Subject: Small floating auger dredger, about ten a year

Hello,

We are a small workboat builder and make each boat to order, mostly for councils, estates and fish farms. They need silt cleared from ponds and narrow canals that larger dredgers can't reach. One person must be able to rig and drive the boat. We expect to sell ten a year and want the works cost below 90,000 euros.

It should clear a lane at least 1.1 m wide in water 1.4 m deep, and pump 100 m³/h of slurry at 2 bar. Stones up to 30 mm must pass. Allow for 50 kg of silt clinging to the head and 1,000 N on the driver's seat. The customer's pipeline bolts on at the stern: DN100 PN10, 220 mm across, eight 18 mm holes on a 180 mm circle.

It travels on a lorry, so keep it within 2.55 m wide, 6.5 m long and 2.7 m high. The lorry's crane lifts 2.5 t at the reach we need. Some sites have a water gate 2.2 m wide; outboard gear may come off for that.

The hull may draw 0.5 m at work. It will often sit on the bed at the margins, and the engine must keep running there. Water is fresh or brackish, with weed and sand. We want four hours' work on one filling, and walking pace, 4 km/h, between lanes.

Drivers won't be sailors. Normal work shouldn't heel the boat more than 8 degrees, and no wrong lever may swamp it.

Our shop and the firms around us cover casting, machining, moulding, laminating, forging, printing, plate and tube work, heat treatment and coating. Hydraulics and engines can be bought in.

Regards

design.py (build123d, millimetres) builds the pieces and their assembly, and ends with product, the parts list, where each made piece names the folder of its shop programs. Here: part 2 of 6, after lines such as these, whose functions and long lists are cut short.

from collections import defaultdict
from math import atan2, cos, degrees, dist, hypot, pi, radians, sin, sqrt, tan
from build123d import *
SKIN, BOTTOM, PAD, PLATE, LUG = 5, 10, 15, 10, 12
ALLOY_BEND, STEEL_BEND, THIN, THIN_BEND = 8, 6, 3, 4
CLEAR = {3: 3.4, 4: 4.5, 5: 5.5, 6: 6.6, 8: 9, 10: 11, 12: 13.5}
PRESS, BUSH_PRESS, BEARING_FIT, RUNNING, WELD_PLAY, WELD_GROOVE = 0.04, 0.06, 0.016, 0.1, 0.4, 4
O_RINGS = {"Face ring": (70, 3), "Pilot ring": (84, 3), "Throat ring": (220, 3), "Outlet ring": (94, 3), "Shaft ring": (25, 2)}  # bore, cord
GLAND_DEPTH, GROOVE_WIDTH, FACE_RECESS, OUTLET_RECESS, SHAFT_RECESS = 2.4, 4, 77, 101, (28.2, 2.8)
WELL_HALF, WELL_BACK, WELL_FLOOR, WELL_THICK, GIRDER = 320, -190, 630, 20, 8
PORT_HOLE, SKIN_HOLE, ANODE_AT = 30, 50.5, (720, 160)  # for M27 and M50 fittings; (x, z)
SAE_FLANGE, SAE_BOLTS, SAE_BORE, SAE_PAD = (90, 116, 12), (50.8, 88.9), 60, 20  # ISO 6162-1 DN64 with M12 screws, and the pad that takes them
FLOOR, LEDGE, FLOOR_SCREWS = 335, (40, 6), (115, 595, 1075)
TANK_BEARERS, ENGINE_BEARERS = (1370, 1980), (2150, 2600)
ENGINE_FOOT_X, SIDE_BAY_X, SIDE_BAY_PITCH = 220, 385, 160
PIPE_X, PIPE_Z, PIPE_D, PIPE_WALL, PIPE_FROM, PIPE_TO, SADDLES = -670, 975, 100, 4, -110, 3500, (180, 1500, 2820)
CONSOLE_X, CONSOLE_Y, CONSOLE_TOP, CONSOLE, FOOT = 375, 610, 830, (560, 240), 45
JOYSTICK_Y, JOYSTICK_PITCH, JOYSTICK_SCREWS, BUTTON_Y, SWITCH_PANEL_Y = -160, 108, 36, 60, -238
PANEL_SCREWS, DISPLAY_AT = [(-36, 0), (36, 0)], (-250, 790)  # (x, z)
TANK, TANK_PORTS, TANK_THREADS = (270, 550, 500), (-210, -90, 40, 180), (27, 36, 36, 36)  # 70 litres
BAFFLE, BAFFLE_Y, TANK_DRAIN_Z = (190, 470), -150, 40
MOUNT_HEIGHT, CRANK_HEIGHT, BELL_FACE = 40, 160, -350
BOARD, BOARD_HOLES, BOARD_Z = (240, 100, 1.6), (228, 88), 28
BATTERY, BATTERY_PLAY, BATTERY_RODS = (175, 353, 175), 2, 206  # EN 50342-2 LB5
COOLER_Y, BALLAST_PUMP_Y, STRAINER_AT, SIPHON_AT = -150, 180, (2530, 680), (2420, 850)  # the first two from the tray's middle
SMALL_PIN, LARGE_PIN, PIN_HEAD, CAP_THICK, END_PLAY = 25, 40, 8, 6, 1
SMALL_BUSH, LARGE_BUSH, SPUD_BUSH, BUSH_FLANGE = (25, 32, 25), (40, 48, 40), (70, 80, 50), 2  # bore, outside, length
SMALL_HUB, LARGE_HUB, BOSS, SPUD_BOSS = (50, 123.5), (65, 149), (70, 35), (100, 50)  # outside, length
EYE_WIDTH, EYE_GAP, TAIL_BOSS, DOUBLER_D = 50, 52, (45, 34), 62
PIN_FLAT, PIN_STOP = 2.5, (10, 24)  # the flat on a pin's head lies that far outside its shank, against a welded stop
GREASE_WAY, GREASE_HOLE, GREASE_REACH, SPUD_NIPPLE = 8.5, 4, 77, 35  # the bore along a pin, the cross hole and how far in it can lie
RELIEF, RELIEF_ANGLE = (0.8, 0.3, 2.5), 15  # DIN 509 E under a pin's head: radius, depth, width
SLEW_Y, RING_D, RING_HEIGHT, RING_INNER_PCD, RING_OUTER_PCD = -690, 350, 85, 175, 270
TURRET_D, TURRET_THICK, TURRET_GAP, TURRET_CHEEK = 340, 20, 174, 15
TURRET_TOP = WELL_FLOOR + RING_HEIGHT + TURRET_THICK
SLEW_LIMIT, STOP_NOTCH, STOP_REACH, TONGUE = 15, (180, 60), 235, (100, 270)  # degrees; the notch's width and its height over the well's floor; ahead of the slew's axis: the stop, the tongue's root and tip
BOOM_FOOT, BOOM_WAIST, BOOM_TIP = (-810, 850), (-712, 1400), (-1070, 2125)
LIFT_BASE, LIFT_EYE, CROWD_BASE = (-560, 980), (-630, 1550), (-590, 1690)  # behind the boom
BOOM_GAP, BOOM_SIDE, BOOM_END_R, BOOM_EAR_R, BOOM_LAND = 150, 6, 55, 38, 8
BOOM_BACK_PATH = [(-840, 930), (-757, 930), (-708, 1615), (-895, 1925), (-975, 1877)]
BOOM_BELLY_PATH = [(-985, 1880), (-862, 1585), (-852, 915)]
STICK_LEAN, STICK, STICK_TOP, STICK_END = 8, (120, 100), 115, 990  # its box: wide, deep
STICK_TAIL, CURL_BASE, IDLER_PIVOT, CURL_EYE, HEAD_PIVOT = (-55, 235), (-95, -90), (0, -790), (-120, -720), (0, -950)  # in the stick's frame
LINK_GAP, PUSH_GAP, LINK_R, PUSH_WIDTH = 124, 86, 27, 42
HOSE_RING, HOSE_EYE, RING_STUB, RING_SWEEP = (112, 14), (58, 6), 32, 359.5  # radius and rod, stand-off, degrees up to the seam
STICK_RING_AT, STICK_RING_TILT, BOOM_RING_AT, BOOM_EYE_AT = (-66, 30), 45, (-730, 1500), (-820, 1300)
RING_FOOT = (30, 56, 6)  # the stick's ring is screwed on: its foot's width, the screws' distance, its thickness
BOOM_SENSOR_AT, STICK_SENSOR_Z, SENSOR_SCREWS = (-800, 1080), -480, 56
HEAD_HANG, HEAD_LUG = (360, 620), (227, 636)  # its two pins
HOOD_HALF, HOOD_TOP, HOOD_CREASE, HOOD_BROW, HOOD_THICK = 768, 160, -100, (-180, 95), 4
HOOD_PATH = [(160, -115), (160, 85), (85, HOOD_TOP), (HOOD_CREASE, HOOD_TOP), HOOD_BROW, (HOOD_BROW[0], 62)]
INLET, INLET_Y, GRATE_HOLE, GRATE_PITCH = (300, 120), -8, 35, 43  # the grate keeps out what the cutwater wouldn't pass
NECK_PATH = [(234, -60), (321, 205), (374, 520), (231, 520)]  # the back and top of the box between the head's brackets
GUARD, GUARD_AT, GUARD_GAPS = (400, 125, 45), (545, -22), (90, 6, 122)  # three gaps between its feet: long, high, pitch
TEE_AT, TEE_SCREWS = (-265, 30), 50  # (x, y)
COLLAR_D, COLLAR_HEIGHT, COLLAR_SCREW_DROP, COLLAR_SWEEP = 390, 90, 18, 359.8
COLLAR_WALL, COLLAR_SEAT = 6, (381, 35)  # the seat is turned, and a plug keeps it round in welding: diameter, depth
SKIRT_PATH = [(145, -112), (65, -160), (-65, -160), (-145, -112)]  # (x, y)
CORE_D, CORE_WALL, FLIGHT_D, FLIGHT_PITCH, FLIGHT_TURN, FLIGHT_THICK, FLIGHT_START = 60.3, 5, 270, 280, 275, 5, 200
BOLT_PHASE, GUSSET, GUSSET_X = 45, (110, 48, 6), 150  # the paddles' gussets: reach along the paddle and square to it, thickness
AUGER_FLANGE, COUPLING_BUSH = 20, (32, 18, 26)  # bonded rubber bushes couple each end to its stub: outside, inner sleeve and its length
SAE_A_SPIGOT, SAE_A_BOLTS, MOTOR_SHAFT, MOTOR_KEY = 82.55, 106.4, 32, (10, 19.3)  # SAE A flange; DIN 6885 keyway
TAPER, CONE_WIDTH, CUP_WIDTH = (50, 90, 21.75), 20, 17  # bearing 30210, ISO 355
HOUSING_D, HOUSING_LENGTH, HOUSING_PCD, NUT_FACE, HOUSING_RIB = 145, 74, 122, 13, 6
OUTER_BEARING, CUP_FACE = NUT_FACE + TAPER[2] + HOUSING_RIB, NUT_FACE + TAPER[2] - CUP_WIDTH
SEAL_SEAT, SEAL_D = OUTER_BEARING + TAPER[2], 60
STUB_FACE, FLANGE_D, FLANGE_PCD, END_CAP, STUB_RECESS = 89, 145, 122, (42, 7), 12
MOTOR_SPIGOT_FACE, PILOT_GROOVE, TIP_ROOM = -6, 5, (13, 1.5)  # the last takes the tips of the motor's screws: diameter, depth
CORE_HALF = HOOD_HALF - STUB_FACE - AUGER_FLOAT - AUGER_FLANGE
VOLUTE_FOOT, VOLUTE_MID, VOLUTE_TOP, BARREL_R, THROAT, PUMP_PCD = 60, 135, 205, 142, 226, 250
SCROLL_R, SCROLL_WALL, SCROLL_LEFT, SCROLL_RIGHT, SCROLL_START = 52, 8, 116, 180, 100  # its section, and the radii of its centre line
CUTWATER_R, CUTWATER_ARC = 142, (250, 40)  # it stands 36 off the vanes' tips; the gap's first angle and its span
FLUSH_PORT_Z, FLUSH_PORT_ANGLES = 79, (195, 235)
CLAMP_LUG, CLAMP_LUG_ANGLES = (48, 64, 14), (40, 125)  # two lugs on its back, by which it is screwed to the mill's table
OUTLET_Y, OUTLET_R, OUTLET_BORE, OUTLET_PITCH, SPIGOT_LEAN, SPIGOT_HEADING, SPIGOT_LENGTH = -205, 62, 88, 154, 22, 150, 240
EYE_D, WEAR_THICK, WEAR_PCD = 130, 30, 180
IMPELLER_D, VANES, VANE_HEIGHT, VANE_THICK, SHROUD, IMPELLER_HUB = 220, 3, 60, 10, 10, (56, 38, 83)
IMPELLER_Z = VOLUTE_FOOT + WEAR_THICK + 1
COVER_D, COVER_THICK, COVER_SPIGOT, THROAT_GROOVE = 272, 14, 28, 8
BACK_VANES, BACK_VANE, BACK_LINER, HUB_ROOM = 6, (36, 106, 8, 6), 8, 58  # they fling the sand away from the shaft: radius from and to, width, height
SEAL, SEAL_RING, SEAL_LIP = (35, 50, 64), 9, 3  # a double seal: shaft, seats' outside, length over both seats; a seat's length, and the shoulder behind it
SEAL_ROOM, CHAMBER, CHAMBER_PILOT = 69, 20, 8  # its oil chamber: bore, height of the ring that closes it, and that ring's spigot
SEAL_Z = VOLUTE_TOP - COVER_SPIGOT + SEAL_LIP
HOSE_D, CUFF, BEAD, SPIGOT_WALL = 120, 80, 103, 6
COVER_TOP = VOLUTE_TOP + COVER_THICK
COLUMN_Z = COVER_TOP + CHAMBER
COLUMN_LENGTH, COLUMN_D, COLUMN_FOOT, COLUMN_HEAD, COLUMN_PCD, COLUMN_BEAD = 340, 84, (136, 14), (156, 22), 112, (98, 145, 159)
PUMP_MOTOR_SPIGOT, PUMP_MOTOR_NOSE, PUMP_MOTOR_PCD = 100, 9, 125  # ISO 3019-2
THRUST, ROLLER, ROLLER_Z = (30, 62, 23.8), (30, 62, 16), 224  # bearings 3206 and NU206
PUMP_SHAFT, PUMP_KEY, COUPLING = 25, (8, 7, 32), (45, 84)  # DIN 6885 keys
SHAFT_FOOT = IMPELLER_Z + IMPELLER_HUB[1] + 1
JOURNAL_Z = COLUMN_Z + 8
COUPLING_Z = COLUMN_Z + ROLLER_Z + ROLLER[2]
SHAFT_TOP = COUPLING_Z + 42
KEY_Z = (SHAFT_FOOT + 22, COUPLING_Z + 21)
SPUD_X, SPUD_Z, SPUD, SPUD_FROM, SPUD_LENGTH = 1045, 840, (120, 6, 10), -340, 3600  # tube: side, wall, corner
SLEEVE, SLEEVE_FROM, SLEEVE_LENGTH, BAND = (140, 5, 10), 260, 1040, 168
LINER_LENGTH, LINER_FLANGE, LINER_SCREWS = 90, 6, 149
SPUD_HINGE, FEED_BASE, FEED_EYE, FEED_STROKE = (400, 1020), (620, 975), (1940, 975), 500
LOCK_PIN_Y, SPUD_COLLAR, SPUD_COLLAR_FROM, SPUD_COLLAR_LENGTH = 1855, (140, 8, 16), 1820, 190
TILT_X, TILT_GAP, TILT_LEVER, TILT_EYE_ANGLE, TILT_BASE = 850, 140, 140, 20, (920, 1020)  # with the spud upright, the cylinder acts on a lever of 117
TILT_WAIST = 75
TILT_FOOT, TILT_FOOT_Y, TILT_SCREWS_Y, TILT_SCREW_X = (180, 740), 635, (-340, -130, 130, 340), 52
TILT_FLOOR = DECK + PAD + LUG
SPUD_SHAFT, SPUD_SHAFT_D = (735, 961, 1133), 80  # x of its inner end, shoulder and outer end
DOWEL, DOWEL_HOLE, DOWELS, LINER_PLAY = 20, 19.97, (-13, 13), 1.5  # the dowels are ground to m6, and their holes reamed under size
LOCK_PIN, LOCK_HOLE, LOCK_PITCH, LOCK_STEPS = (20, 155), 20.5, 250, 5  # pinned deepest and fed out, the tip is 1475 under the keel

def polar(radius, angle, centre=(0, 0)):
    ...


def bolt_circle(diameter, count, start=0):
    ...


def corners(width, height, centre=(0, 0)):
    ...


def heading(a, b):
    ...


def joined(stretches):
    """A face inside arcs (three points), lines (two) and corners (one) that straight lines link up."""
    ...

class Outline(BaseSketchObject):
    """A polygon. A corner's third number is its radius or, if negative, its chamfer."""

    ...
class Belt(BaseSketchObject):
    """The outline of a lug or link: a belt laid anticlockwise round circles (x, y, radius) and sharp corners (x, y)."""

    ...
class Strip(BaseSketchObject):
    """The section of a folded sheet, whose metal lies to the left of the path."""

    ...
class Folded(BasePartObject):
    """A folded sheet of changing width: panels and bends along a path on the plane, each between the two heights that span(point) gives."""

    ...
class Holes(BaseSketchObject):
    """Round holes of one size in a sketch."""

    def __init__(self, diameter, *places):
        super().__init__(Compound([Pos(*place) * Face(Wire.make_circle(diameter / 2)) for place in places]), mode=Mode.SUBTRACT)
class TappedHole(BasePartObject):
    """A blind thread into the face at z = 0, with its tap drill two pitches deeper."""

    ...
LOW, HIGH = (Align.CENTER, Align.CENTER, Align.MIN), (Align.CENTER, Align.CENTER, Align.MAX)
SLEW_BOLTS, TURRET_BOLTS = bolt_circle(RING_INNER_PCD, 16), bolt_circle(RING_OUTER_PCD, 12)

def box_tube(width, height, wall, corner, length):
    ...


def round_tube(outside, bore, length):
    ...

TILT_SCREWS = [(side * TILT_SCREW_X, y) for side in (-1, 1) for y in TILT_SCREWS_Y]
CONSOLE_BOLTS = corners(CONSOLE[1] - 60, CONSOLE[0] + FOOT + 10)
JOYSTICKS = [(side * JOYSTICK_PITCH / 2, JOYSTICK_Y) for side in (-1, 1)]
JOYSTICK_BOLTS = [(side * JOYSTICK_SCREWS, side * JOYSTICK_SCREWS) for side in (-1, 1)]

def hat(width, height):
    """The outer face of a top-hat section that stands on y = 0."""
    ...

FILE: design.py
def make_console():
    with BuildPart() as console:
        with BuildSketch(Plane.YZ):
            Strip(hat(CONSOLE[0], CONSOLE_TOP - FLOOR), SKIN, ALLOY_BEND)
        extrude(amount=CONSOLE[1] / 2, both=True)
        with Locations(CONSOLE_BOLTS):
            Hole(CLEAR[8] / 2)
        with Locations(JOYSTICKS):
            Hole(31)
            with Locations(JOYSTICK_BOLTS):
                Hole(2.5)
        with Locations((0, BUTTON_Y)):
            Hole(11)
        with Locations((0, SWITCH_PANEL_Y)):
            Hole(10)
            with Locations(PANEL_SCREWS):
                Hole(2.5)
    return console.part


TANK_BOLTS = corners(SIDE_BAY_PITCH, TANK_BEARERS[1] - TANK_BEARERS[0])
TRAY_BOLTS = corners(SIDE_BAY_PITCH, ENGINE_BEARERS[1] - ENGINE_BEARERS[0])
FOOT_SCREWS, STRAP_FOOT = bolt_circle(BATTERY_RODS, 2), 7


def make_tank_base():
    with BuildPart() as base:
        with BuildSketch():
            RectangleRounded(TANK[0] + 10, TANK_BEARERS[1] - TANK_BEARERS[0] + 40, 10)
            Holes(CLEAR[10], *TANK_BOLTS)
        extrude(amount=SKIN)
    return base.part


SUCTION_Z = MOUNT_HEIGHT + CRANK_HEIGHT - SKIN  # level with the oil pump


def tank_wall(ported):
    """One side and one end."""
    x, y = TANK[0] / 2, TANK[1] / 2
    with BuildPart() as wall:
        with BuildSketch():
            Strip([(x, SKIN - y), (x, y), (-x, y)], SKIN, ALLOY_BEND)
        extrude(amount=TANK[2])
        if ported:
            with Locations(Pos(0, y, SUCTION_Z) * Rot(-90, 0, 0)):
                Hole(SAE_BORE / 2, SKIN)
            with Locations(Pos(0, y, TANK_DRAIN_Z) * Rot(-90, 0, 0)):
                Hole(PORT_HOLE / 2, SKIN)
    return wall.part


def make_tank_wall():
    return tank_wall(False)


def make_ported_tank_wall():
    return tank_wall(True)


def make_tank_baffle():  # the returning oil goes round its outboard end to reach the suction
    with BuildPart() as plate:
        with BuildSketch():
            Outline((0, 0, -15), (BAFFLE[0], 0), (BAFFLE[0], BAFFLE[1], 20), (0, BAFFLE[1]))
        extrude(amount=SKIN)
    return plate.part


def make_tank_lid():  # ports M27 x 2 and M36 x 2
    with BuildPart() as lid:
        with BuildSketch():
            RectangleRounded(TANK[0] + 10, TANK[1] + 10, 10)
            for size, y in zip(TANK_THREADS, TANK_PORTS):
                Holes(size, (0, y))
        extrude(amount=PLATE)
    return lid.part


def make_tray():
    with BuildPart() as tray:
        with BuildSketch():
            RectangleRounded(BATTERY_RODS + 40, ENGINE_BEARERS[1] - ENGINE_BEARERS[0] + 40, 10)
            Holes(CLEAR[10], *TRAY_BOLTS)
            with Locations((0, COOLER_Y), (0, 0), (0, BALLAST_PUMP_Y)):
                Holes(8, *FOOT_SCREWS)
        extrude(amount=PLATE)
    return tray.part


def make_foot_pad():  # takes the screws of what stands on the bottom
    with BuildPart() as pad:
        with BuildSketch():
            SlotCenterToCenter(BATTERY_RODS, 36)
            Holes(8, *FOOT_SCREWS)
        extrude(amount=PAD)
    return pad.part


def make_battery_frame():
    with BuildPart() as frame:
        with BuildSketch():
            RectangleRounded(BATTERY_RODS + 40, ENGINE_BEARERS[1] - ENGINE_BEARERS[0] + 40, 10)
            RectangleRounded(BATTERY[0] + BATTERY_PLAY, BATTERY[1] + BATTERY_PLAY, 3, mode=Mode.SUBTRACT)
            Holes(CLEAR[10], *TRAY_BOLTS)
            Holes(CLEAR[8], *FOOT_SCREWS)
        extrude(amount=PLATE)
    return frame.part


def make_battery_bar():
    with BuildPart() as bar:
        with BuildSketch():
            SlotCenterToCenter(BATTERY_RODS, 30)
            Holes(CLEAR[8], *FOOT_SCREWS)
        extrude(amount=PLATE)
    return bar.part


def make_controller_board():
    with BuildPart() as board:
        with BuildSketch():
            Rectangle(*BOARD[:2])
            Holes(3.2, *corners(*BOARD_HOLES))
        extrude(amount=BOARD[2])
    return board.part


# ======================================================================== pins, bushes and hubs, shared by all joints

def grease_holes(grip):
    """Where a pin's cross holes lie, and where its bore ends. The link pin is bored right through, for it feeds three eyes."""
    if grip == GRIP["Link pin"]:
        return [grip / 2 + k * (SMALL_HUB[1] - SMALL_BUSH[2]) / 2 for k in (-1, 0, 1)], grip
    return [z := min(grip / 2, GREASE_REACH)], z + GREASE_HOLE / 2


def pivot_pin(diameter, grip):
    """A headed pin, hardened right through, with a flat for its stop, a grease way, and a thread for the screw of its cap."""
    shank, head, (outlets, floor) = (diameter - RUNNING) / 2, diameter / 2 + 7.5, grease_holes(grip)
    radius, depth, width = RELIEF
    with BuildPart() as pin:
        with BuildSketch(Plane.XZ):
            Outline((0, -PIN_HEAD), (head, -PIN_HEAD, -1.5), (head, 0), (shank - depth, 0, radius),
                  (shank - depth, width - depth / tan(radians(RELIEF_ANGLE))), (shank, width),
                    (shank, grip, -1.5), (0, grip))
        revolve(axis=Axis.Z)
        with Locations((0, 0, grip)):
            TappedHole(10, 20)
        with Locations((diameter / 2 + PIN_FLAT, 0, 0)):
            Box(head, 2 * head, PIN_HEAD, align=(Align.MIN, Align.CENTER, Align.MAX), mode=Mode.SUBTRACT)
        with Locations(Pos(0, 0, -PIN_HEAD) * Rot(180, 0, 0)):
            TappedHole(10, PLATE)
            Cylinder(GREASE_WAY / 2, PIN_HEAD + floor, align=HIGH, mode=Mode.SUBTRACT)
        with Locations((0, 0, floor)):
            Cone(GREASE_WAY / 2, 0, 0.3 * GREASE_WAY, align=LOW, mode=Mode.SUBTRACT)
        with Locations(*(Pos(0, 0, z) * Rot(-90, 0, 0) for z in outlets)):
            Cylinder(GREASE_HOLE / 2, diameter, align=LOW, mode=Mode.SUBTRACT)
    return pin.part


FORKS = {"Eye pin": EYE_GAP + 2 * LUG, "Link pin": LINK_GAP + 2 * PLATE, "Spud pin": SLEEVE[0] + 2 * PLATE,
         "Boom pin": BOOM_GAP + 2 * (BOOM_SIDE + PLATE), "Trim pin": BOOM_GAP + 2 * PLATE,
         "Lift pin": TURRET_GAP + 2 * TURRET_CHEEK, "Fork pin": BOOM_GAP + 2 * BOSS[1], "Foot pin": TURRET_GAP + 2 * BOSS[1]}
GRIP = {pin: width + END_PLAY for pin, width in FORKS.items()}


def make_eye_pin():
    return pivot_pin(SMALL_PIN, GRIP["Eye pin"])


def make_link_pin():
    return pivot_pin(SMALL_PIN, GRIP["Link pin"])


def make_spud_pin():
    return pivot_pin(SMALL_PIN, GRIP["Spud pin"])


def make_boom_pin():
    return pivot_pin(SMALL_PIN, GRIP["Boom pin"])


def make_trim_pin():
    return pivot_pin(SMALL_PIN, GRIP["Trim pin"])


def make_lift_pin():
    return pivot_pin(SMALL_PIN, GRIP["Lift pin"])


def make_fork_pin():
    return pivot_pin(LARGE_PIN, GRIP["Fork pin"])


def make_foot_pin():
    return pivot_pin(LARGE_PIN, GRIP["Foot pin"])


def make_small_cap():
    return round_tube(SMALL_PIN + 15, CLEAR[10], CAP_THICK)


def make_large_cap():
    return round_tube(LARGE_PIN + 15, CLEAR[10], CAP_THICK)


def turned_ring(bore, outside, length, lead_in=1, bevel=None):
    bevel = bevel or lead_in
    with BuildPart() as ring:
        with BuildSketch(Plane.XZ):
            Outline((bore / 2, 0, -lead_in), (outside / 2, 0, -bevel), (outside / 2, length, -bevel), (bore / 2, length, -lead_in))
        revolve(axis=Axis.Z)
    return ring.part


def flanged_bush(bore, outside, length):
    seat, flange = (outside + BUSH_PRESS) / 2, outside / 2 + 4
    with BuildPart() as bush:
        with BuildSketch(Plane.XZ):
            Outline((bore / 2, 0, -0.5), (flange, 0, -0.5), (flange, BUSH_FLANGE), (seat, BUSH_FLANGE), (seat, length, -0.5), (bore / 2, length, -0.5))
        revolve(axis=Axis.Z)
    return bush.part


def make_small_bush():
    return flanged_bush(*SMALL_BUSH)


def make_large_bush():
    return flanged_bush(*LARGE_BUSH)


def nipple_seat(outside):
    """Where the grease enters a spud's boss or bush."""
    return Pos(0, outside / 2, SPUD_NIPPLE) * Rot(-90, 0, 0)


def make_spud_bush():
    blank = turned_ring(SPUD_BUSH[0], SPUD_BUSH[1] + 1.5 * BUSH_PRESS, SPUD_BUSH[2], 0.5)
    with BuildPart() as bush:
        add(blank)
        with Locations(nipple_seat(SPUD_BUSH[1])):
            Hole(GREASE_WAY / 2, PLATE)
    return bush.part


def hub(outside, length, bush):
    """A tube for two bushes, whose flanges make up its length. Its bevels take the flush welds."""
    return turned_ring(bush[1], outside, length - 2 * BUSH_FLANGE, bevel=WELD_GROOVE)


def make_small_hub():
    return hub(*SMALL_HUB, SMALL_BUSH)


def make_large_hub():
    return hub(*LARGE_HUB, LARGE_BUSH)


def make_foot_hub():
    return hub(LARGE_HUB[0], TURRET_GAP - END_PLAY, LARGE_BUSH)


def make_fork_boss():
    return turned_ring(LARGE_PIN, *BOSS)


def make_tail_boss():
    return turned_ring(SMALL_PIN, *TAIL_BOSS)


def make_link_boss():
    return turned_ring(SMALL_BUSH[1], SMALL_HUB[0], SMALL_BUSH[2] - BUSH_FLANGE)


def make_pin_doubler():
    return round_tube(DOUBLER_D, SMALL_PIN, PLATE)


def make_pin_stop():
    with BuildPart() as stop:
        with BuildSketch():
            RectangleRounded(*PIN_STOP, 2)
        extrude(amount=PIN_HEAD)
    return stop.part


# ======================================================================== turret, boom and stick

def make_turret_base():  # at the slew's limit a flank of its tongue lies flat against the slew stop
    lean = radians(SLEW_LIMIT)
    root, tip = (STOP_NOTCH[0] / 2 / cos(lean) - reach * tan(lean) for reach in TONGUE)
    with BuildPart() as base:
        with BuildSketch():
            Circle(TURRET_D / 2)
            Outline((-tip, -TONGUE[1]), (tip, -TONGUE[1]), (root, -TONGUE[0]), (-root, -TONGUE[0]))
            Holes(CLEAR[12], *TURRET_BOLTS)
        extrude(amount=TURRET_THICK)
    return base.part


def make_turret_cheek():
    with BuildPart() as cheek:
        with BuildSketch():
            Belt((SLEW_Y - 128, TURRET_TOP), (SLEW_Y + 128, TURRET_TOP), (*LIFT_BASE, 38), (*BOOM_FOOT, 62))
            Holes(BOSS[0] + WELD_PLAY, BOOM_FOOT)
            Holes(SMALL_PIN, LIFT_BASE)
        extrude(amount=TURRET_CHEEK)
    return cheek.part


def make_turret_web():
    with BuildPart() as web:
        with BuildSketch():
            Outline((-TURRET_GAP / 2, 0, -12), (TURRET_GAP / 2, 0, -12), (TURRET_GAP / 2, 150), (-TURRET_GAP / 2, 150))
        extrude(amount=PLATE)
    return web.part


def sensor_holes(centre):
    return [(centre[0], centre[1] + side * SENSOR_SCREWS / 2) for side in (-1, 1)]


def boom_side(holes):
    with BuildPart() as plate:
        with BuildSketch():
            Belt((*BOOM_FOOT, BOOM_END_R), BOOM_WAIST, (*LIFT_EYE, BOOM_EAR_R), (*CROWD_BASE, BOOM_EAR_R), (*BOOM_TIP, BOOM_END_R),
                  (BOOM_BELLY_PATH[1][0] - BOOM_LAND, BOOM_BELLY_PATH[1][1]))
            Holes(LARGE_HUB[0] + WELD_PLAY, BOOM_FOOT)
            Holes(BOSS[0] + WELD_PLAY, BOOM_TIP)
            Holes(SMALL_PIN, LIFT_EYE, CROWD_BASE)  # both cylinders act on the side plates
            if holes:
                Holes(5, *holes)
        extrude(amount=BOOM_SIDE)
    return plate.part


def make_left_boom_side():
    return boom_side([])


def make_right_boom_side():
    return boom_side(sensor_holes(BOOM_SENSOR_AT))


def make_boom_back():  # its ends turn in and close the box
    with BuildPart() as plate:
        with BuildSketch():
            Strip(BOOM_BACK_PATH, SKIN, STEEL_BEND)
        extrude(amount=BOOM_GAP)
    return plate.part


def make_boom_belly():
    with BuildPart() as plate:
        with BuildSketch():
            Strip(BOOM_BELLY_PATH, SKIN, STEEL_BEND)
        extrude(amount=BOOM_GAP)
    return plate.part


def stick_span(point):
    """From the stick's end up to its mitred top."""
    return -STICK_END, STICK_TOP - point[1]


def make_stick_channel():
    x, y = STICK[0] / 2, STICK[1] / 2
    with BuildPart() as channel:
        Folded(Plane.XY, [(-x, y), (-x, -y), (x, -y), (x, y)], SKIN, STEEL_BEND, stick_span)
        with Locations(Plane.YZ):
            Hole((LARGE_HUB[0] + WELD_PLAY) / 2)
            with Locations(IDLER_PIVOT, HEAD_PIVOT):
                Hole((SMALL_HUB[0] + WELD_PLAY) / 2)
        with Locations(Plane.YZ.offset(x)):
            with Locations(sensor_holes((0, STICK_SENSOR_Z))):
                Hole(2.5, SKIN + 1)
    return channel.part


def make_stick_back():
    half, top = STICK[0] / 2 - SKIN, STICK_TOP - STICK[1] / 2
    with BuildPart() as plate:
        with BuildSketch():
            Outline((-half, -STICK_END), (half, -STICK_END), (half, top), (-half, top))
        extrude(amount=SKIN)
    return plate.part


def make_stick_top_cap():
    with BuildPart() as cap:
        with BuildSketch():
            RectangleRounded(STICK[0] - 4, (STICK[1] - 4) * sqrt(2), 2 * SKIN)
        extrude(amount=SKIN)
    return cap.part


def make_stick_end_cap():
    with BuildPart() as cap:
        with BuildSketch():
            RectangleRounded(STICK[0] - 4, STICK[1] - 4, 2 * SKIN)
            Holes(8, (0, 0))  # drain
        extrude(amount=SKIN)
    return cap.part


RING_BOLTS, RING_FOOT_ANGLE = bolt_circle(RING_FOOT[1], 2), heading((0, 0), STICK_RING_AT) - 90  # the foot lies clear of the boom's round end


def make_ring_foot():
    width, pitch, thickness = RING_FOOT
    with BuildPart() as foot:
        with BuildSketch():
            SlotCenterToCenter(pitch, width)
            Holes(CLEAR[8], *RING_BOLTS)
        extrude(amount=thickness)
    return foot.part


def make_stick_plate():
    with BuildPart() as plate:
        with BuildSketch():
            Belt((*STICK_TAIL, 32), (-88, 30), (*CURL_BASE, 31), (-20, -260, 10), (20, -260, 10), (0, 0, 60))
            Holes(LARGE_HUB[0] + WELD_PLAY, (0, 0))
            Holes(SMALL_PIN, STICK_TAIL, CURL_BASE)
            with Locations(Pos(*STICK_RING_AT) * Rot(0, 0, RING_FOOT_ANGLE)):
                Holes(8, *RING_BOLTS)
        extrude(amount=LUG)
    return plate.part


STICK_FRAME = Pos(0, *BOOM_TIP) * Rot(-STICK_LEAN, 0, 0)


def on_stick(point):
    return tuple((STICK_FRAME * Pos(0, *point)).position)[1:]


AUGER = tuple(pivot - hang for pivot, hang in zip(on_stick(HEAD_PIVOT), HEAD_HANG))
PUSH_EYE = tuple(axis + lug for axis, lug in zip(AUGER, HEAD_LUG))


def make_idler_link():
    length = dist(IDLER_PIVOT, CURL_EYE)
    with BuildPart() as plate:
        with BuildSketch():
            Belt((0, 0, LINK_R), (length, 0, LINK_R))
            Holes(SMALL_PIN, (0, 0), (length, 0))
        extrude(amount=PLATE)
    return plate.part


def make_push_link():  # its ends are saddles for the bushed eyes
    length = dist(on_stick(CURL_EYE), PUSH_EYE)
    with BuildPart() as plate:
        with BuildSketch():
            Rectangle(length, PUSH_WIDTH, align=(Align.MIN, Align.CENTER))
            Holes(SMALL_HUB[0] + WELD_PLAY, (0, 0), (length, 0))
        extrude(amount=PLATE)
    return plate.part


def rod_ring(radius, rod):
    with BuildPart() as ring:
        with BuildSketch(Plane.XZ):
            with Locations((radius, 0)):
                Circle(rod / 2)
        revolve(axis=Axis.Z, revolution_arc=RING_SWEEP)
    return ring.part


def make_hose_ring():
    return rod_ring(*HOSE_RING)


def make_hose_eye():
    return rod_ring(*HOSE_EYE)


def make_ring_stub():
    with BuildPart() as stub:
        Cylinder(10, RING_STUB, align=LOW)
    return stub.part


# ======================================================================== head and auger

def make_hood():
    with BuildPart() as hood:
        with BuildSketch(Plane.YZ):
            Strip(HOOD_PATH, HOOD_THICK, STEEL_BEND)
        extrude(amount=HOOD_HALF, both=True)
        with BuildSketch(Plane.XY.offset(HOOD_TOP)):
            with Locations((0, INLET_Y)):
                SlotOverall(*INLET)
            with Locations(TEE_AT):
                with GridLocations(TEE_SCREWS, 0, 2, 1):
                    Circle(2.5)
        extrude(amount=-HOOD_THICK, mode=Mode.SUBTRACT)
    return hood.part


HOUSING_BOLTS, MOTOR_BOLTS, FLANGE_BOLTS = bolt_circle(HOUSING_PCD, 4, 45), bolt_circle(SAE_A_BOLTS, 2), bolt_circle(FLANGE_PCD, 4)


def cartridge_holes(angle=0):
    """In the open sketch: what the plate between a motor and its cartridge needs."""
    with Locations(Rot(0, 0, angle)):
        Holes(SAE_A_SPIGOT + 0.25, (0, 0))
        Holes(CLEAR[10], *HOUSING_BOLTS)
        Holes(12, *MOTOR_BOLTS)


def make_end_wall():
    back, front = HOOD_PATH[0][0], HOOD_BROW[0]
    with BuildPart() as wall:
        with BuildSketch():
            Outline((back, -125, 10), *((*point, STEEL_BEND + HOOD_THICK) for point in HOOD_PATH[1:5]), (front, 0, 25), (-40, -88, 60))
            cartridge_holes()
        extrude(amount=LUG)
    return wall.part


def make_hose_guard():
    half, height = GUARD[1] / 2, GUARD[2]
    with BuildPart() as guard:
        with BuildSketch(Plane.YZ):
            Strip([(half, 0), (half, height), (-half, height), (-half, 0)], THIN, THIN_BEND)
        extrude(amount=GUARD[0] / 2, both=True)
        with GridLocations(GUARD_GAPS[2], 0, 3, 1):
            Box(GUARD_GAPS[0], GUARD[1], GUARD_GAPS[1], align=LOW, mode=Mode.SUBTRACT)
    return guard.part


def make_collar_base():
    with BuildPart() as base:
        with BuildSketch():
            Circle(COLLAR_D / 2 + 3)
            for row, count in ((-1, 6), (0, 7), (1, 6)):
                with Locations((0, INLET_Y + row * GRATE_PITCH * sin(radians(60)))):
                    with GridLocations(GRATE_PITCH, 0, count, 1):
                        Circle(GRATE_HOLE / 2, mode=Mode.SUBTRACT)
        extrude(amount=PLATE)
    return base.part


COLLAR_SCREWS = [Rot(0, 0, 45 + 90 * k + pair) * Pos(COLLAR_D / 2, 0, 0) * Rot(0, 90, 0) for k in range(4) for pair in (-4, 4)]


def make_collar():
    outside, seat, step = COLLAR_D / 2, COLLAR_SEAT[0] / 2, COLLAR_HEIGHT - COLLAR_SEAT[1]
    with BuildPart() as collar:
        with BuildSketch(Plane.XZ):
            Outline((outside - COLLAR_WALL, 0), (outside, 0), (outside, COLLAR_HEIGHT), (seat, COLLAR_HEIGHT), (seat, step), (outside - COLLAR_WALL, step))
        revolve(axis=Axis.Z, revolution_arc=COLLAR_SWEEP)
        with Locations(*(Pos(0, 0, COLLAR_HEIGHT - COLLAR_SCREW_DROP) * place for place in COLLAR_SCREWS)):
            Hole(CLEAR[10] / 2, 2 * SKIN)
    return collar.part


def skirt_span(point):
    """From the hood's slope up to the collar's base."""
    return (HOOD_BROW[1] - HOOD_TOP) * (point[1] - HOOD_CREASE) / (HOOD_BROW[0] - HOOD_CREASE), 0


def make_skirt():
    with BuildPart() as skirt:
        Folded(Plane.XY, SKIRT_PATH[::-1], THIN, THIN_BEND, skirt_span)
    return skirt.part


def make_head_bracket():
    bottom, shoulder, crease = HOOD_PATH[:3]
    toe = polar(15, heading(crease, shoulder), crease)
    with BuildPart() as plate:
        with BuildSketch():
            Belt(bottom, (215, bottom[1] + 15, 15), (300, 200, 30), (*HEAD_HANG, 42), (*HEAD_LUG, 30), (222, 480), (222, 175), (207, HOOD_TOP),
                  (toe[0], HOOD_TOP), toe, shoulder)
            Holes(SMALL_PIN, HEAD_HANG, HEAD_LUG)
        extrude(amount=PLATE)
    return plate.part


def make_bracket_web():
    with BuildPart() as web:
        with BuildSketch():
            Rectangle(LINK_GAP, NECK_PATH[-1][1] - NECK_PATH[0][1], align=LOW[1:])
        extrude(amount=THIN)
    return web.part


def make_bracket_back():  # with the web it closes a box, which bears the twist when one end of the auger bites
    with BuildPart() as plate:
        with BuildSketch():
            Strip(NECK_PATH, THIN, THIN_BEND)
        extrude(amount=LINK_GAP)
    return plate.part


def make_auger_core():
    return round_tube(CORE_D, CORE_D - 2 * CORE_WALL, 2 * CORE_HALF)


def make_auger_flange():
    with BuildPart() as flange:
        with BuildSketch():
            with PolarLocations(0, 2, angular_range=180):
                SlotCenterToCenter(FLANGE_PCD, COUPLING_BUSH[0] + AUGER_FLANGE)
            Circle(CORE_D / 2 + 15)
            Holes(COUPLING_BUSH[0], *FLANGE_BOLTS)
        extrude(amount=AUGER_FLANGE)
    return flange.part


def flight_face(radius):
    """Half the flight's thickness along the axis, which grows where the helix is steep."""
    return FLIGHT_THICK / 2 * hypot(1, FLIGHT_PITCH / (2 * pi * radius))


def flight(lefthand, root=(CORE_D + WELD_PLAY) / 2, tip=FLIGHT_D / 2, turn=FLIGHT_TURN, faces=(flight_face, lambda radius: -flight_face(radius))):
    """What lies between two faces that wind up round z."""
    radii = [root * (tip / root) ** (k / 6) for k in range(7)]
    with BuildPart() as blade:
        with BuildLine() as path:
            Helix(FLIGHT_PITCH, FLIGHT_PITCH * turn / 360, tip, lefthand=lefthand)
        with BuildSketch(Plane.XZ):
            with BuildLine():
                upper = Spline([(r, faces[0](r)) for r in radii])
                lower = Spline([(r, faces[1](r)) for r in radii])
                Line(upper @ 0, lower @ 0)
                Line(upper @ 1, lower @ 1)
            make_face()
        sweep(path=path.line, is_frenet=True)
    return blade.part


def make_right_hand_flight():
    return flight(False)


def make_left_hand_flight():
    return flight(True)


def make_paddle():
    with BuildPart() as paddle:
        with BuildSketch():
            Outline((6 - FLIGHT_START, CORE_D / 2), (FLIGHT_START - 6, CORE_D / 2), (FLIGHT_START - 6, FLIGHT_D / 2, 5), (6 - FLIGHT_START, FLIGHT_D / 2, 5))
        extrude(amount=PLATE)
    return paddle.part

def make_paddle_gusset():  # it saddles the core and backs both paddles against a stone
    (reach, height, thickness), foot = GUSSET, PLATE / 2
    with BuildPart() as gusset:
        with BuildSketch():
            Outline((-reach, foot), (reach, foot), (reach, foot + 8), (0, foot + height, 60), (-reach, foot + 8))
            Circle((CORE_D + WELD_PLAY) / 2, mode=Mode.SUBTRACT)
        extrude(amount=thickness)
    return gusset.part


def make_bearing_housing():
    outside, seat, rib = HOUSING_D / 2, (TAPER[1] - PRESS) / 2, TAPER[1] / 2 - 6
    with BuildPart() as housing:
        with BuildSketch(Plane.XZ):
            Outline((seat, 0, -1), (outside, 0, -1), (outside, 35), (seat + 10, 55), (seat + 10, HOUSING_LENGTH, -1), (seat, HOUSING_LENGTH, -1),
                    (seat, OUTER_BEARING), (rib, OUTER_BEARING), (rib, OUTER_BEARING - HOUSING_RIB), (seat, OUTER_BEARING - HOUSING_RIB))
        revolve(axis=Axis.Z)
        with Locations(*(Pos(*place) * Rot(180, 0, 0) for place in HOUSING_BOLTS)):
            TappedHole(10, 20)
        with Locations(MOTOR_BOLTS):
            Cylinder(TIP_ROOM[0] / 2, TIP_ROOM[1], align=LOW, mode=Mode.SUBTRACT)
            with Locations((0, 0, TIP_ROOM[1])):
                Cone(TIP_ROOM[0] / 2, 0, 0.3 * TIP_ROOM[0], align=LOW, mode=Mode.SUBTRACT)
    return housing.part


PILOT_GROOVE_D, THROAT_GROOVE_D = TAPER[1] - 2 * GLAND_DEPTH, THROAT - 2 * GLAND_DEPTH


def groove(outside, floor, z):
    """An O-ring's groove in a rising outside profile."""
    return (outside, z), (floor / 2, z), (floor / 2, z + GROOVE_WIDTH), (outside, z + GROOVE_WIDTH)


def make_pilot_cover():  # centres the housing in its plate, and seals it to the motor; its rim stands on the bearing's cup
    seat, nose, step, face = TAPER[1] / 2 - 0.08, SAE_A_SPIGOT / 2, O_RINGS["Face ring"][0] / 2, MOTOR_SPIGOT_FACE + GLAND_DEPTH
    with BuildPart() as cover:
        with BuildSketch(Plane.XZ):
            Outline((22, face - 2, -0.5), (step, face - 2, -0.5), (step, face), (nose, face, -0.5), (nose, 0.2), (seat, 0.2, -0.5),
                  *groove(seat, PILOT_GROOVE_D, PILOT_GROOVE),
                    (seat, CUP_FACE, -0.5), (42, CUP_FACE, -0.5), (42, NUT_FACE - 1), (36, NUT_FACE - 1), (36, 0), (22, 0))
        revolve(axis=Axis.Z)
    return cover.part


def make_stub_shaft():
    bore, journal, flange = MOTOR_SHAFT / 2, (TAPER[0] + BEARING_FIT) / 2, FLANGE_D / 2
    with BuildPart() as stub:
        with BuildSketch(Plane.XZ):
            Outline((bore, 1, -1), (TAPER[0] / 2, 1, -1), (TAPER[0] / 2, NUT_FACE + 4), (journal, NUT_FACE + 5), (journal, SEAL_SEAT),
                  (SEAL_D / 2, SEAL_SEAT, -1), (SEAL_D / 2, STUB_FACE - LUG), (flange, STUB_FACE - LUG, -1), (flange, STUB_FACE, -1),
                  (END_CAP[0] / 2, STUB_FACE, -1), (END_CAP[0] / 2, STUB_FACE - STUB_RECESS), (bore, STUB_FACE - STUB_RECESS))
        revolve(axis=Axis.Z)
        with Locations((MOTOR_KEY[1] / 2, 0, 0)):
            Box(MOTOR_KEY[1], MOTOR_KEY[0], STUB_FACE, align=LOW, mode=Mode.SUBTRACT)
        with Locations(*((*place, STUB_FACE) for place in FLANGE_BOLTS)):
            Hole(5, LUG + 1)
    return stub.part


# ======================================================================== slurry pump

PUMP_BOLTS, WEAR_BOLTS, COLUMN_BOLTS, PUMP_MOTOR_BOLTS = bolt_circle(PUMP_PCD, 6), bolt_circle(WEAR_PCD, 3, 30), bolt_circle(COLUMN_PCD, 4,
      45), bolt_circle(PUMP_MOTOR_PCD, 4, 45)
OUTLET_BOLTS = [(side * OUTLET_PITCH / 2, OUTLET_Y) for side in (-1, 1)]
BELL_RIM, BELL_SEAT, BELL_INSET, THROAT_LEAD_IN = 32, 22, (COLLAR_D - COLLAR_SEAT[0]) / 2 + 0.4, 1.5
FLUSH_PORTS = [Rot(0, 0, angle) * Pos(BARREL_R - 1.5, 0, FLUSH_PORT_Z) * Rot(0, 90, 0) for angle in FLUSH_PORT_ANGLES]  # to wash the grit from behind the wear plate
CLAMP_LUGS = [Pos((SCROLL_RIGHT - SCROLL_LEFT) / 2) * Rot(0, 0, angle) * Pos((SCROLL_RIGHT + SCROLL_LEFT) / 2 + SCROLL_R) for angle in CLAMP_LUG_ANGLES]
CLAMP_HOLES = [tuple((lug * Pos(CLAMP_LUG[0] / 4, side * CLAMP_LUG[1] / 4)).position)[:2] for lug in CLAMP_LUGS for side in (-1, 1)]
OIL_PORTS = [Rot(0, 0, -20) * Pos(diameter / 2, 0, z) * Rot(0, 90, 0) for diameter, z in ((COLUMN_D, 45), (COLUMN_D, ROLLER_Z - 14))]  # drain and filler


def make_inlet_bell():
    rim, lip, eye = COLLAR_D / 2 - BELL_INSET, COLLAR_D / 2 - 1, EYE_D / 2
    with BuildPart() as bell:
        with BuildSketch(Plane.XZ):
            Outline((rim - 26, -BELL_RIM), (rim, -BELL_RIM, -1.5), (rim, 0), (lip, 0), (lip, 5), (BARREL_R - 2, 40), (BARREL_R - 2, VOLUTE_FOOT),
                  (eye, VOLUTE_FOOT),
                    (eye, BELL_SEAT, -10), (BARREL_R - 4, BELL_SEAT), (rim - 26, 0))
        revolve(axis=Axis.Z)
        with Locations(PUMP_BOLTS + WEAR_BOLTS):
            Hole(CLEAR[8] / 2)
        with Locations(*(Pos(0, 0, -COLLAR_SCREW_DROP) * place * Pos(0, 0, -BELL_INSET) for place in COLLAR_SCREWS)):
            TappedHole(10, 18)
    return bell.part


def scroll_arcs(tongue):
    """The scroll's centre line, clockwise from the tongue to the outlet: the centre's x, the radius, and the angles from and to."""
    last = (SCROLL_RIGHT ** 2 + OUTLET_Y ** 2) / (2 * SCROLL_RIGHT)
    return [(SCROLL_START - SCROLL_LEFT, SCROLL_START, 180 + tongue, 180), ((SCROLL_RIGHT - SCROLL_LEFT) / 2, (SCROLL_RIGHT + SCROLL_LEFT) / 2, 180, 0),
            (SCROLL_RIGHT - last, last, 0, heading((SCROLL_RIGHT - last, 0), (0, OUTLET_Y)))]


def scroll_section(x, radius, angle, half):
    """A D with its flat side on the axis of that stretch of the scroll."""
    return Plane((x, 0, VOLUTE_MID), (*polar(1, angle), 0),
          (*polar(1, angle - 90), 0)) * joined([[(radius, -half), (radius + half, 0), (radius, half)], [(0, half), (0, -half)]])


def volute_body(stock=0):
    """The casing's outside, drafted from its middle plane."""
    lean = tan(radians(2))
    foot, top = VOLUTE_FOOT - stock, VOLUTE_TOP + stock
    with BuildPart() as body:
        for x, radius, start, end in scroll_arcs(95):
            revolve(scroll_section(x, radius, end, SCROLL_R), Axis((x, 0, 0), (0, 0, 1)), start - end)
        revolve(scroll_section(0, CUTWATER_R + SCROLL_WALL - SCROLL_R, CUTWATER_ARC[0] - 5, SCROLL_R - 1), Axis.Z, CUTWATER_ARC[1] + 10)
        with BuildSketch(Plane.XZ):
            Outline((0, foot), (BARREL_R - lean * (VOLUTE_MID - foot), foot), (BARREL_R, VOLUTE_MID), (BARREL_R - lean * (top - VOLUTE_MID), top), (0, top))
        revolve(axis=Axis.Z)
        with BuildSketch(Plane.XZ.offset(-OUTLET_Y)):
            Outline((0, VOLUTE_MID - OUTLET_R), (OUTLET_R, VOLUTE_MID - OUTLET_R, OUTLET_R - 6), (OUTLET_R, VOLUTE_MID),
                  (OUTLET_R - lean * (top - VOLUTE_MID), top), (0, top))
        revolve(axis=Axis((0, OUTLET_Y, 0), (0, 0, 1)))
        for height in (top - VOLUTE_MID, 6 - OUTLET_R):  # the web behind the cutwater
            with BuildSketch(Plane.XY.offset(VOLUTE_MID)):
                with Locations((0, -BARREL_R - 5)):
                    Rectangle(80, 70)
            extrude(amount=height, taper=2)
        with BuildSketch(Plane.XY.offset(VOLUTE_MID)):
            with Locations((0, OUTLET_Y)):
                SlotCenterToCenter(OUTLET_PITCH, 32)
        extrude(amount=top - VOLUTE_MID, taper=2)
        with BuildSketch(Plane.XY.offset(VOLUTE_MID)):
            with Locations(CLAMP_LUGS):
                RectangleRounded(*CLAMP_LUG[:2], 10)
        extrude(amount=CLAMP_LUG[2], taper=2)
    return body.part


def volute_room(stock=0):
    """What the core leaves free: throat, scroll and outlet."""
    outlet, elbow, foot, top = OUTLET_BORE / 2, OUTLET_R - SCROLL_WALL, VOLUTE_FOOT - stock, VOLUTE_TOP + stock
    with BuildPart() as room:
        for x, radius, start, end in scroll_arcs(82):
            revolve(scroll_section(x, radius, end, SCROLL_R - SCROLL_WALL), Axis((x, 0, 0), (0, 0, 1)), start - end)
        half = SCROLL_R - SCROLL_WALL - 1
        revolve(scroll_section(0, CUTWATER_R - half, CUTWATER_ARC[0], half), Axis.Z, CUTWATER_ARC[1])
        with Locations((0, 0, foot)):
            Cylinder(THROAT / 2 - stock, top - foot, align=LOW)
        with Locations((0, 0, VOLUTE_MID)):
            Cylinder(THROAT / 2, 2 * (SCROLL_R - SCROLL_WALL))
        with BuildSketch(Plane.XZ.offset(-OUTLET_Y)):
            Outline((0, VOLUTE_MID - elbow), (elbow, VOLUTE_MID - elbow, elbow - 6), (elbow, VOLUTE_MID + 10), (outlet, VOLUTE_MID + 50),
                  (outlet, top), (0, top))
        revolve(axis=Axis((0, OUTLET_Y, 0), (0, 0, 1)))
    return room.part


def make_volute():
    outside, inside = volute_body(), volute_room()
    with BuildPart() as volute:
        add(outside)
        add(inside, mode=Mode.SUBTRACT)
        with Locations(*((*place, VOLUTE_TOP) for place in PUMP_BOLTS), *(Pos(*place, VOLUTE_FOOT) * Rot(180, 0, 0) for place in PUMP_BOLTS)):
            TappedHole(8, 15)
        with Locations(*((*place, VOLUTE_TOP) for place in OUTLET_BOLTS)):
            TappedHole(10, 17)
        with Locations(Pos(0, 0, VOLUTE_TOP), Pos(0, 0, VOLUTE_FOOT) * Rot(180, 0, 0)):
            Cone(THROAT / 2 - 1, THROAT / 2 + THROAT_LEAD_IN, THROAT_LEAD_IN + 1, align=HIGH, mode=Mode.SUBTRACT)
        with Locations((0, OUTLET_Y, VOLUTE_TOP)):
            Hole(OUTLET_RECESS / 2, GLAND_DEPTH)
        with Locations(CLAMP_HOLES):
            Hole(CLEAR[6] / 2)
        with Locations(FLUSH_PORTS):
            Hole(5, BARREL_R - THROAT / 2)
    return volute.part


def make_wear_plate():
    outside, eye = THROAT / 2 - 0.1, EYE_D / 2
    with BuildPart() as plate:
        with BuildSketch(Plane.XZ):
            Outline((eye, 0, -0.5), (outside, 0, -1), *groove(outside, THROAT_GROOVE_D, THROAT_GROOVE), (outside, WEAR_THICK, -1), (eye, WEAR_THICK, 12))
        revolve(axis=Axis.Z)
        with Locations(*(Pos(*place) * Rot(180, 0, 0) for place in WEAR_BOLTS)):
            TappedHole(8, 15)
    return plate.part


COUNTERSINK, LINER_SCREW = 17.9, 80  # ISO 10642 M8


def make_back_liner():  # shields the cover from the sand
    with BuildPart() as liner:
        with BuildSketch():
            Circle(THROAT / 2 - 0.5)
            Holes(HUB_ROOM, (0, 0))
        extrude(amount=BACK_LINER)
        with Locations(*((*place, BACK_LINER) for place in COLUMN_BOLTS)):
            CounterSinkHole(CLEAR[8] / 2, COUNTERSINK / 2, counter_sink_angle=90)
    return liner.part


def impeller_blank(stock=0):
    """An open impeller whose swept-back vanes hang from a shroud; z = 0 is their lower edge."""
    (hub_d, hub_foot, hub_top), (inner, outer, width, height) = IMPELLER_HUB, BACK_VANE
    with BuildPart() as impeller:
        with BuildSketch(Plane.XZ):
            Outline((0, hub_foot - stock), (hub_d / 2 - 4 - stock / 5, hub_foot - stock), (hub_d / 2, VANE_HEIGHT, 8), (IMPELLER_D / 2, VANE_HEIGHT),
                  (IMPELLER_D / 2, VANE_HEIGHT + SHROUD),
                    (hub_d / 2, VANE_HEIGHT + SHROUD, 4), (hub_d / 2 - 2, hub_top + stock), (0, hub_top + stock))
        revolve(axis=Axis.Z)
        with BuildSketch():
            with BuildLine(mode=Mode.PRIVATE) as camber:
                ThreePointArc(polar(48, 0), polar(74, 55), polar(IMPELLER_D / 2 - VANE_THICK / 2 - 4, 110))
            with PolarLocations(0, VANES):
                SlotArc(camber.edge(), VANE_THICK)
        extrude(amount=VANE_HEIGHT + 1)
        fillet(impeller.faces().filter_by(Plane.XY).group_by(Axis.Z)[2][0].inner_wires().sort_by(SortBy.LENGTH)[-VANES:].edges(), 3)
        with BuildSketch(Plane.XY.offset(VANE_HEIGHT + SHROUD)):
            with PolarLocations((inner + outer) / 2, BACK_VANES):
                SlotOverall(outer - inner, width)
        extrude(amount=height)
        back = impeller.faces().filter_by(Plane.XY).sort_by(SortBy.AREA)[-2:].sort_by(Axis.Z)[-1]
        fillet(back.inner_wires().filter_by(lambda wire: len(wire.edges()) > 1).edges(), 1.5)
    return impeller.part


KEYWAY_REACH = PUMP_SHAFT / 2 + 3.3  # DIN 6885


def make_impeller():
    blank = impeller_blank()
    with BuildPart() as impeller:
        add(blank)
        Hole(PUMP_SHAFT / 2)
        with Locations((KEYWAY_REACH / 2, 0, 0)):
            Box(KEYWAY_REACH, PUMP_KEY[0], IMPELLER_HUB[2], align=LOW, mode=Mode.SUBTRACT)
    return impeller.part


SEAL_BORE, SEAL_THROAT = SEAL[1] - PRESS, SEAL[0] + 3


def make_pump_cover():  # the seal's lower seat closes its bore to the slurry; above that it holds oil
    spigot, seal, throat, room = THROAT / 2 - 0.05, SEAL_BORE / 2, SEAL_THROAT / 2, SEAL_ROOM / 2
    seat, recess = SEAL_Z - VOLUTE_TOP, FACE_RECESS / 2
    with BuildPart() as cover:
        with BuildSketch(Plane.XZ):
            Outline((throat, -COVER_SPIGOT, -0.5), (spigot, -COVER_SPIGOT, -1.5), *groove(spigot, THROAT_GROOVE_D, -THROAT_GROOVE - GROOVE_WIDTH),
                    (spigot, 0), (COVER_D / 2, 0), (COVER_D / 2, COVER_THICK, -2), (recess, COVER_THICK), (recess, COVER_THICK - GLAND_DEPTH),
                    (room, COVER_THICK - GLAND_DEPTH, -0.5), (room, seat + SEAL_RING - 1),
                    (seal, seat + SEAL_RING - 1, -1), (seal, seat), (throat, seat))
        revolve(axis=Axis.Z)
        with Locations(PUMP_BOLTS + COLUMN_BOLTS):
            Hole(CLEAR[8] / 2)
    return cover.part


CHAMBER_BORE = 60
CHAMBER_PORTS = [Rot(0, 0, angle) * Pos(COLUMN_FOOT[0] / 2, 0, CHAMBER / 2) * Rot(0, 90, 0) for angle in (0, 180)]  # to fill it, and to drain it and look for water


def make_seal_chamber():  # it holds the seal's upper seat, which parts the seal's oil from the bearings'
    outside, spigot, pilot, room, seal = COLUMN_FOOT[0] / 2, SEAL_ROOM / 2 - 0.05, THRUST[1] / 2 - 0.05, CHAMBER_BORE / 2, SEAL_BORE / 2
    seat, top = SEAL_Z + SEAL[2] - COVER_TOP, JOURNAL_Z - COVER_TOP
    with BuildPart() as chamber:
        with BuildSketch(Plane.XZ):
            Outline((room, -CHAMBER_PILOT, -0.5), (spigot, -CHAMBER_PILOT, -0.5), (spigot, 0), (outside, 0, -0.5), (outside, CHAMBER, -0.5), (pilot, CHAMBER),
                    (pilot, top, -0.5), (seal - 2, top), (seal - 2, seat), (seal, seat), (seal, seat - SEAL_RING + 1, -1), (room, seat - SEAL_RING + 1))
        revolve(axis=Axis.Z)
        with Locations(COLUMN_BOLTS):
            Hole(CLEAR[8] / 2)
        with Locations(CHAMBER_PORTS):
            TappedHole(10, PLATE)
            Cylinder(GREASE_WAY / 2, outside - room + 2, align=HIGH, mode=Mode.SUBTRACT)
    return chamber.part


def make_pump_column():  # it is filled with oil while it lies on its side; the bearings run in that bath
    body, seat, room, top = COLUMN_D / 2, (THRUST[1] - BEARING_FIT) / 2, 25, COLUMN_LENGTH
    thrust_top, bead = JOURNAL_Z - COLUMN_Z + THRUST[2], COLUMN_BEAD[0] / 2
    recess, floor = FACE_RECESS / 2, top - PUMP_MOTOR_NOSE - GLAND_DEPTH
    with BuildPart() as column:
        with BuildSketch(Plane.XZ):
            Outline((seat, GLAND_DEPTH, -1), (recess, GLAND_DEPTH), (recess, 0), (COLUMN_FOOT[0] / 2, 0), (COLUMN_FOOT[0] / 2, COLUMN_FOOT[1]),
                  (body, COLUMN_FOOT[1]), (body, COLUMN_BEAD[1]), (bead, COLUMN_BEAD[1]), (bead, COLUMN_BEAD[2]), (body, COLUMN_BEAD[2]),
                    (body, top - COLUMN_HEAD[1]), (COLUMN_HEAD[0] / 2, top - COLUMN_HEAD[1]), (COLUMN_HEAD[0] / 2, top, -1),
                          (PUMP_MOTOR_SPIGOT / 2, top, -1), (PUMP_MOTOR_SPIGOT / 2, top - 10),
                    (recess, top - 10), (recess, floor), (seat, floor, -1), (seat, ROLLER_Z), (room, ROLLER_Z), (room, thrust_top), (seat, thrust_top))
        revolve(axis=Axis.Z)
        with Locations(COLUMN_BOLTS):
            Hole(4, COLUMN_FOOT[1] + 1)
        with Locations(*((*place, top) for place in PUMP_MOTOR_BOLTS)):
            Hole(5, COLUMN_HEAD[1] + 1)
        with Locations(OIL_PORTS):
            Hole(5, body - room + 2)
    return column.part


def make_pump_shaft():
    end, journal, body = PUMP_SHAFT / 2 - 0.01, (THRUST[0] + BEARING_FIT) / 2, 20
    with BuildPart() as shaft:
        with BuildSketch(Plane.XZ):
            Outline((0, SHAFT_FOOT), (end, SHAFT_FOOT, -1), (end, JOURNAL_Z + 1), (journal, JOURNAL_Z + 1, -1), (journal, JOURNAL_Z + THRUST[2]),
                  (body, JOURNAL_Z + THRUST[2]),
                    (body, COLUMN_Z + ROLLER_Z), (journal, COLUMN_Z + ROLLER_Z), (journal, COUPLING_Z, -1), (end, COUPLING_Z), (end, SHAFT_TOP, -1),
                          (0, SHAFT_TOP))
        revolve(axis=Axis.Z)
        with BuildSketch(Plane.YZ.offset(PUMP_SHAFT / 2 - 4)):
            with Locations(*((0, z) for z in KEY_Z)):
                SlotOverall(PUMP_KEY[2], PUMP_KEY[0], rotation=90)
        extrude(amount=PUMP_KEY[1], mode=Mode.SUBTRACT)
        with Locations(Pos(0, 0, SHAFT_FOOT) * Rot(180, 0, 0)):
            TappedHole(10, 20)
    return shaft.part


def make_shaft_sleeve():  # its recess for the O-ring faces the impeller
    length, bore, recess = JOURNAL_Z - IMPELLER_Z - IMPELLER_HUB[2], PUMP_SHAFT / 2, SHAFT_RECESS[0] / 2
    with BuildPart() as sleeve:
        with BuildSketch(Plane.XZ):
            Outline((bore, 0, -0.5), (SEAL[0] / 2, 0, -0.5), (SEAL[0] / 2, length, -0.5), (recess, length, -0.3), (recess, length - SHAFT_RECESS[1]),
                  (bore, length - SHAFT_RECESS[1]))
        revolve(axis=Axis.Z)
    return sleeve.part


def make_bearing_spacer():  # the motor's spigot keeps the roller bearing down through it
    return turned_ring(ROLLER[1] - 8, ROLLER[1] - 0.2, COLUMN_LENGTH - PUMP_MOTOR_NOSE - ROLLER_Z - ROLLER[2] - 0.3, 0.5)


def make_coupling():
    blank = turned_ring(PUMP_SHAFT, *COUPLING)
    with BuildPart() as coupling:
        add(blank)
        with Locations((KEYWAY_REACH / 2, 0, 0)):
            Box(KEYWAY_REACH, PUMP_KEY[0], COUPLING[1], align=LOW, mode=Mode.SUBTRACT)
    return coupling.part


def make_outlet_flange():
    with BuildPart() as flange:
        with BuildSketch():
            Belt((OUTLET_PITCH / 2, 0, 14), (0, 0, OUTLET_R), (-OUTLET_PITCH / 2, 0, 14), (0, 0, OUTLET_R))
            Holes(OUTLET_BORE, (0, 0))
            Holes(CLEAR[10], *bolt_circle(OUTLET_PITCH, 2))
        extrude(amount=PLATE)
    return flange.part


def make_hose_spigot():
    with BuildPart() as spigot:
        with BuildSketch(Plane.XY.offset(-PIPE_D / 2)):
            Circle(PIPE_D / 2)
            Holes(PIPE_D - 2 * SPIGOT_WALL, (0, 0))
        extrude(amount=SPIGOT_LENGTH - CUFF + PIPE_D / 2)
        split(bisect_by=Plane.XY.rotated((0, -SPIGOT_LEAN, 0)), keep=Keep.TOP)
    return spigot.part


# ======================================================================== spuds

LOCK_HOLES = [LOCK_PIN_Y - SPUD_FROM + k * LOCK_PITCH for k in range(LOCK_STEPS + 1)]  # it is pinned to suit the depth while it lies level


def make_spud():
    tube = box_tube(SPUD[0], *SPUD, SPUD_LENGTH)
    with BuildPart() as spud:
        add(tube)
        with Locations(*(Pos(0, 0, z) * Rot(0, 90, 0) for z in LOCK_HOLES)):
            Hole(LOCK_HOLE / 2)
    return spud.part


def spud_end(side):
    with BuildPart() as cap:
        with BuildSketch():
            RectangleRounded(side, side, SPUD[2])
        extrude(amount=SKIN)
    return cap.part


def make_spud_cap():
    return spud_end(SPUD[0] - 2)


def make_spud_head():  # its lip can't pass the collar
    return spud_end(SPUD_COLLAR[0])


def make_spud_sleeve():
    return box_tube(SLEEVE[0], *SLEEVE, SLEEVE_LENGTH)


LINER_BOLTS = corners(LINER_SCREWS, LINER_SCREWS)


def square_flange(bore, holes, thickness):
    with BuildPart() as flange:
        with BuildSketch():
            RectangleRounded(BAND, BAND, 9)
            RectangleRounded(bore, bore, SLEEVE[2], mode=Mode.SUBTRACT)
            Holes(holes, *LINER_BOLTS)
        extrude(amount=thickness)
    return flange.part


def make_sleeve_band():
    return square_flange(SLEEVE[0] + WELD_PLAY, 6, PLATE)


def make_liner_keeper():
    return square_flange(SPUD[0] + 4 * LINER_PLAY, CLEAR[6], SKIN)


def make_spud_liner():  # its flange lies between the sleeve's mouth and the keeper
    outside, bore = SLEEVE[0] - 2 * SLEEVE[1] - LINER_PLAY, SPUD[0] + LINER_PLAY
    flange = square_flange(bore, CLEAR[6], LINER_FLANGE)
    with BuildPart() as liner:
        add(flange)
        with BuildSketch():
            RectangleRounded(outside, outside, SLEEVE[2] - SLEEVE[1] + 3)
            RectangleRounded(bore, bore, SPUD[2], mode=Mode.SUBTRACT)
        extrude(amount=LINER_FLANGE + LINER_LENGTH)
    return liner.part


def make_hanger_plate():
    low = SPUD_Z - 35
    with BuildPart() as plate:
        with BuildSketch():
            Belt((SLEEVE_FROM + 50, low + 10, 10), (FEED_BASE[0] + 60, low + 10, 10), (*FEED_BASE, 32), (*SPUD_HINGE, 60))
            Holes(SPUD_SHAFT_D + WELD_PLAY, SPUD_HINGE)
            Holes(SMALL_PIN, FEED_BASE)
        extrude(amount=PLATE)
    return plate.part


def make_carrier_rib():  # between the hangers, from the shaft down to the sleeve
    top, (y, z) = SPUD_Z + SLEEVE[0] / 2, SPUD_HINGE
    with BuildPart() as rib:
        with BuildSketch():
            Belt((y - 80, top), (y + 165, top), (y + 165, top + 50), (y, z, 60))
            Holes(SPUD_SHAFT_D + WELD_PLAY, SPUD_HINGE)
        extrude(amount=GIRDER)
    return rib.part


def make_spud_shaft():
    shoulder, end, journal = SPUD_SHAFT[1] - SPUD_SHAFT[0], SPUD_SHAFT[2] - SPUD_SHAFT[0], (SPUD_BUSH[0] - 1.5 * RUNNING) / 2
    with BuildPart() as shaft:
        with BuildSketch(Plane.XZ):
            Outline((0, 0), (journal, 0, -2), (journal, shoulder), (SPUD_SHAFT_D / 2, shoulder), (SPUD_SHAFT_D / 2, end, -2), (0, end))
        revolve(axis=Axis.Z)
        with Locations(*(Pos(0, 0, TILT_X - SPUD_SHAFT[0] + z) * Rot(0, 90, 0) for z in DOWELS)):
            Hole(DOWEL_HOLE / 2)
    return shaft.part


def make_spud_collar():
    tube = box_tube(SPUD_COLLAR[0], *SPUD_COLLAR, SPUD_COLLAR_LENGTH)
    with BuildPart() as collar:
        add(tube)
        with Locations(Pos(0, 0, LOCK_PIN_Y - SPUD_COLLAR_FROM) * Rot(0, 90, 0)):
            Hole(LOCK_HOLE / 2)
    return collar.part


def make_collar_lug():
    with BuildPart() as lug:
        with BuildSketch():
            Belt((FEED_EYE[0] - 45, SPUD_Z - 30, 10), (FEED_EYE[0] + 45, SPUD_Z - 30, 10), (*FEED_EYE, 32))
            Holes(SMALL_PIN, FEED_EYE)
        extrude(amount=PLATE)
    return lug.part


def make_tilt_foot():
    with BuildPart() as foot:
        with BuildSketch():
            RectangleRounded(*TILT_FOOT, 10)
            Holes(CLEAR[12], *TILT_SCREWS)
        extrude(amount=LUG)
    return foot.part


def make_tilt_cheek():
    front, back = TILT_FOOT_Y - TILT_FOOT[1] / 2 + 15, TILT_FOOT_Y + TILT_FOOT[1] / 2 - 15
    with BuildPart() as cheek:
        with BuildSketch():
            Belt((front, TILT_FLOOR), (back, TILT_FLOOR), (*TILT_BASE, 32), (820, TILT_FLOOR + TILT_WAIST), (540, TILT_FLOOR + TILT_WAIST), (*SPUD_HINGE, 67))
            Holes(SPUD_BOSS[0] + WELD_PLAY, SPUD_HINGE)
            Holes(SMALL_PIN, TILT_BASE)
        extrude(amount=PLATE)
    return cheek.part


def make_spud_boss():
    blank = turned_ring(SPUD_BUSH[1], *SPUD_BOSS)
    with BuildPart() as boss:
        add(blank)
        with Locations(nipple_seat(SPUD_BOSS[0])):
            Hole(5, PAD)
    return boss.part


LEVER_HUB_LENGTH = 2 * (SPUD_SHAFT[1] - 1 - SPUD_BOSS[1] - TILT_X) - 1
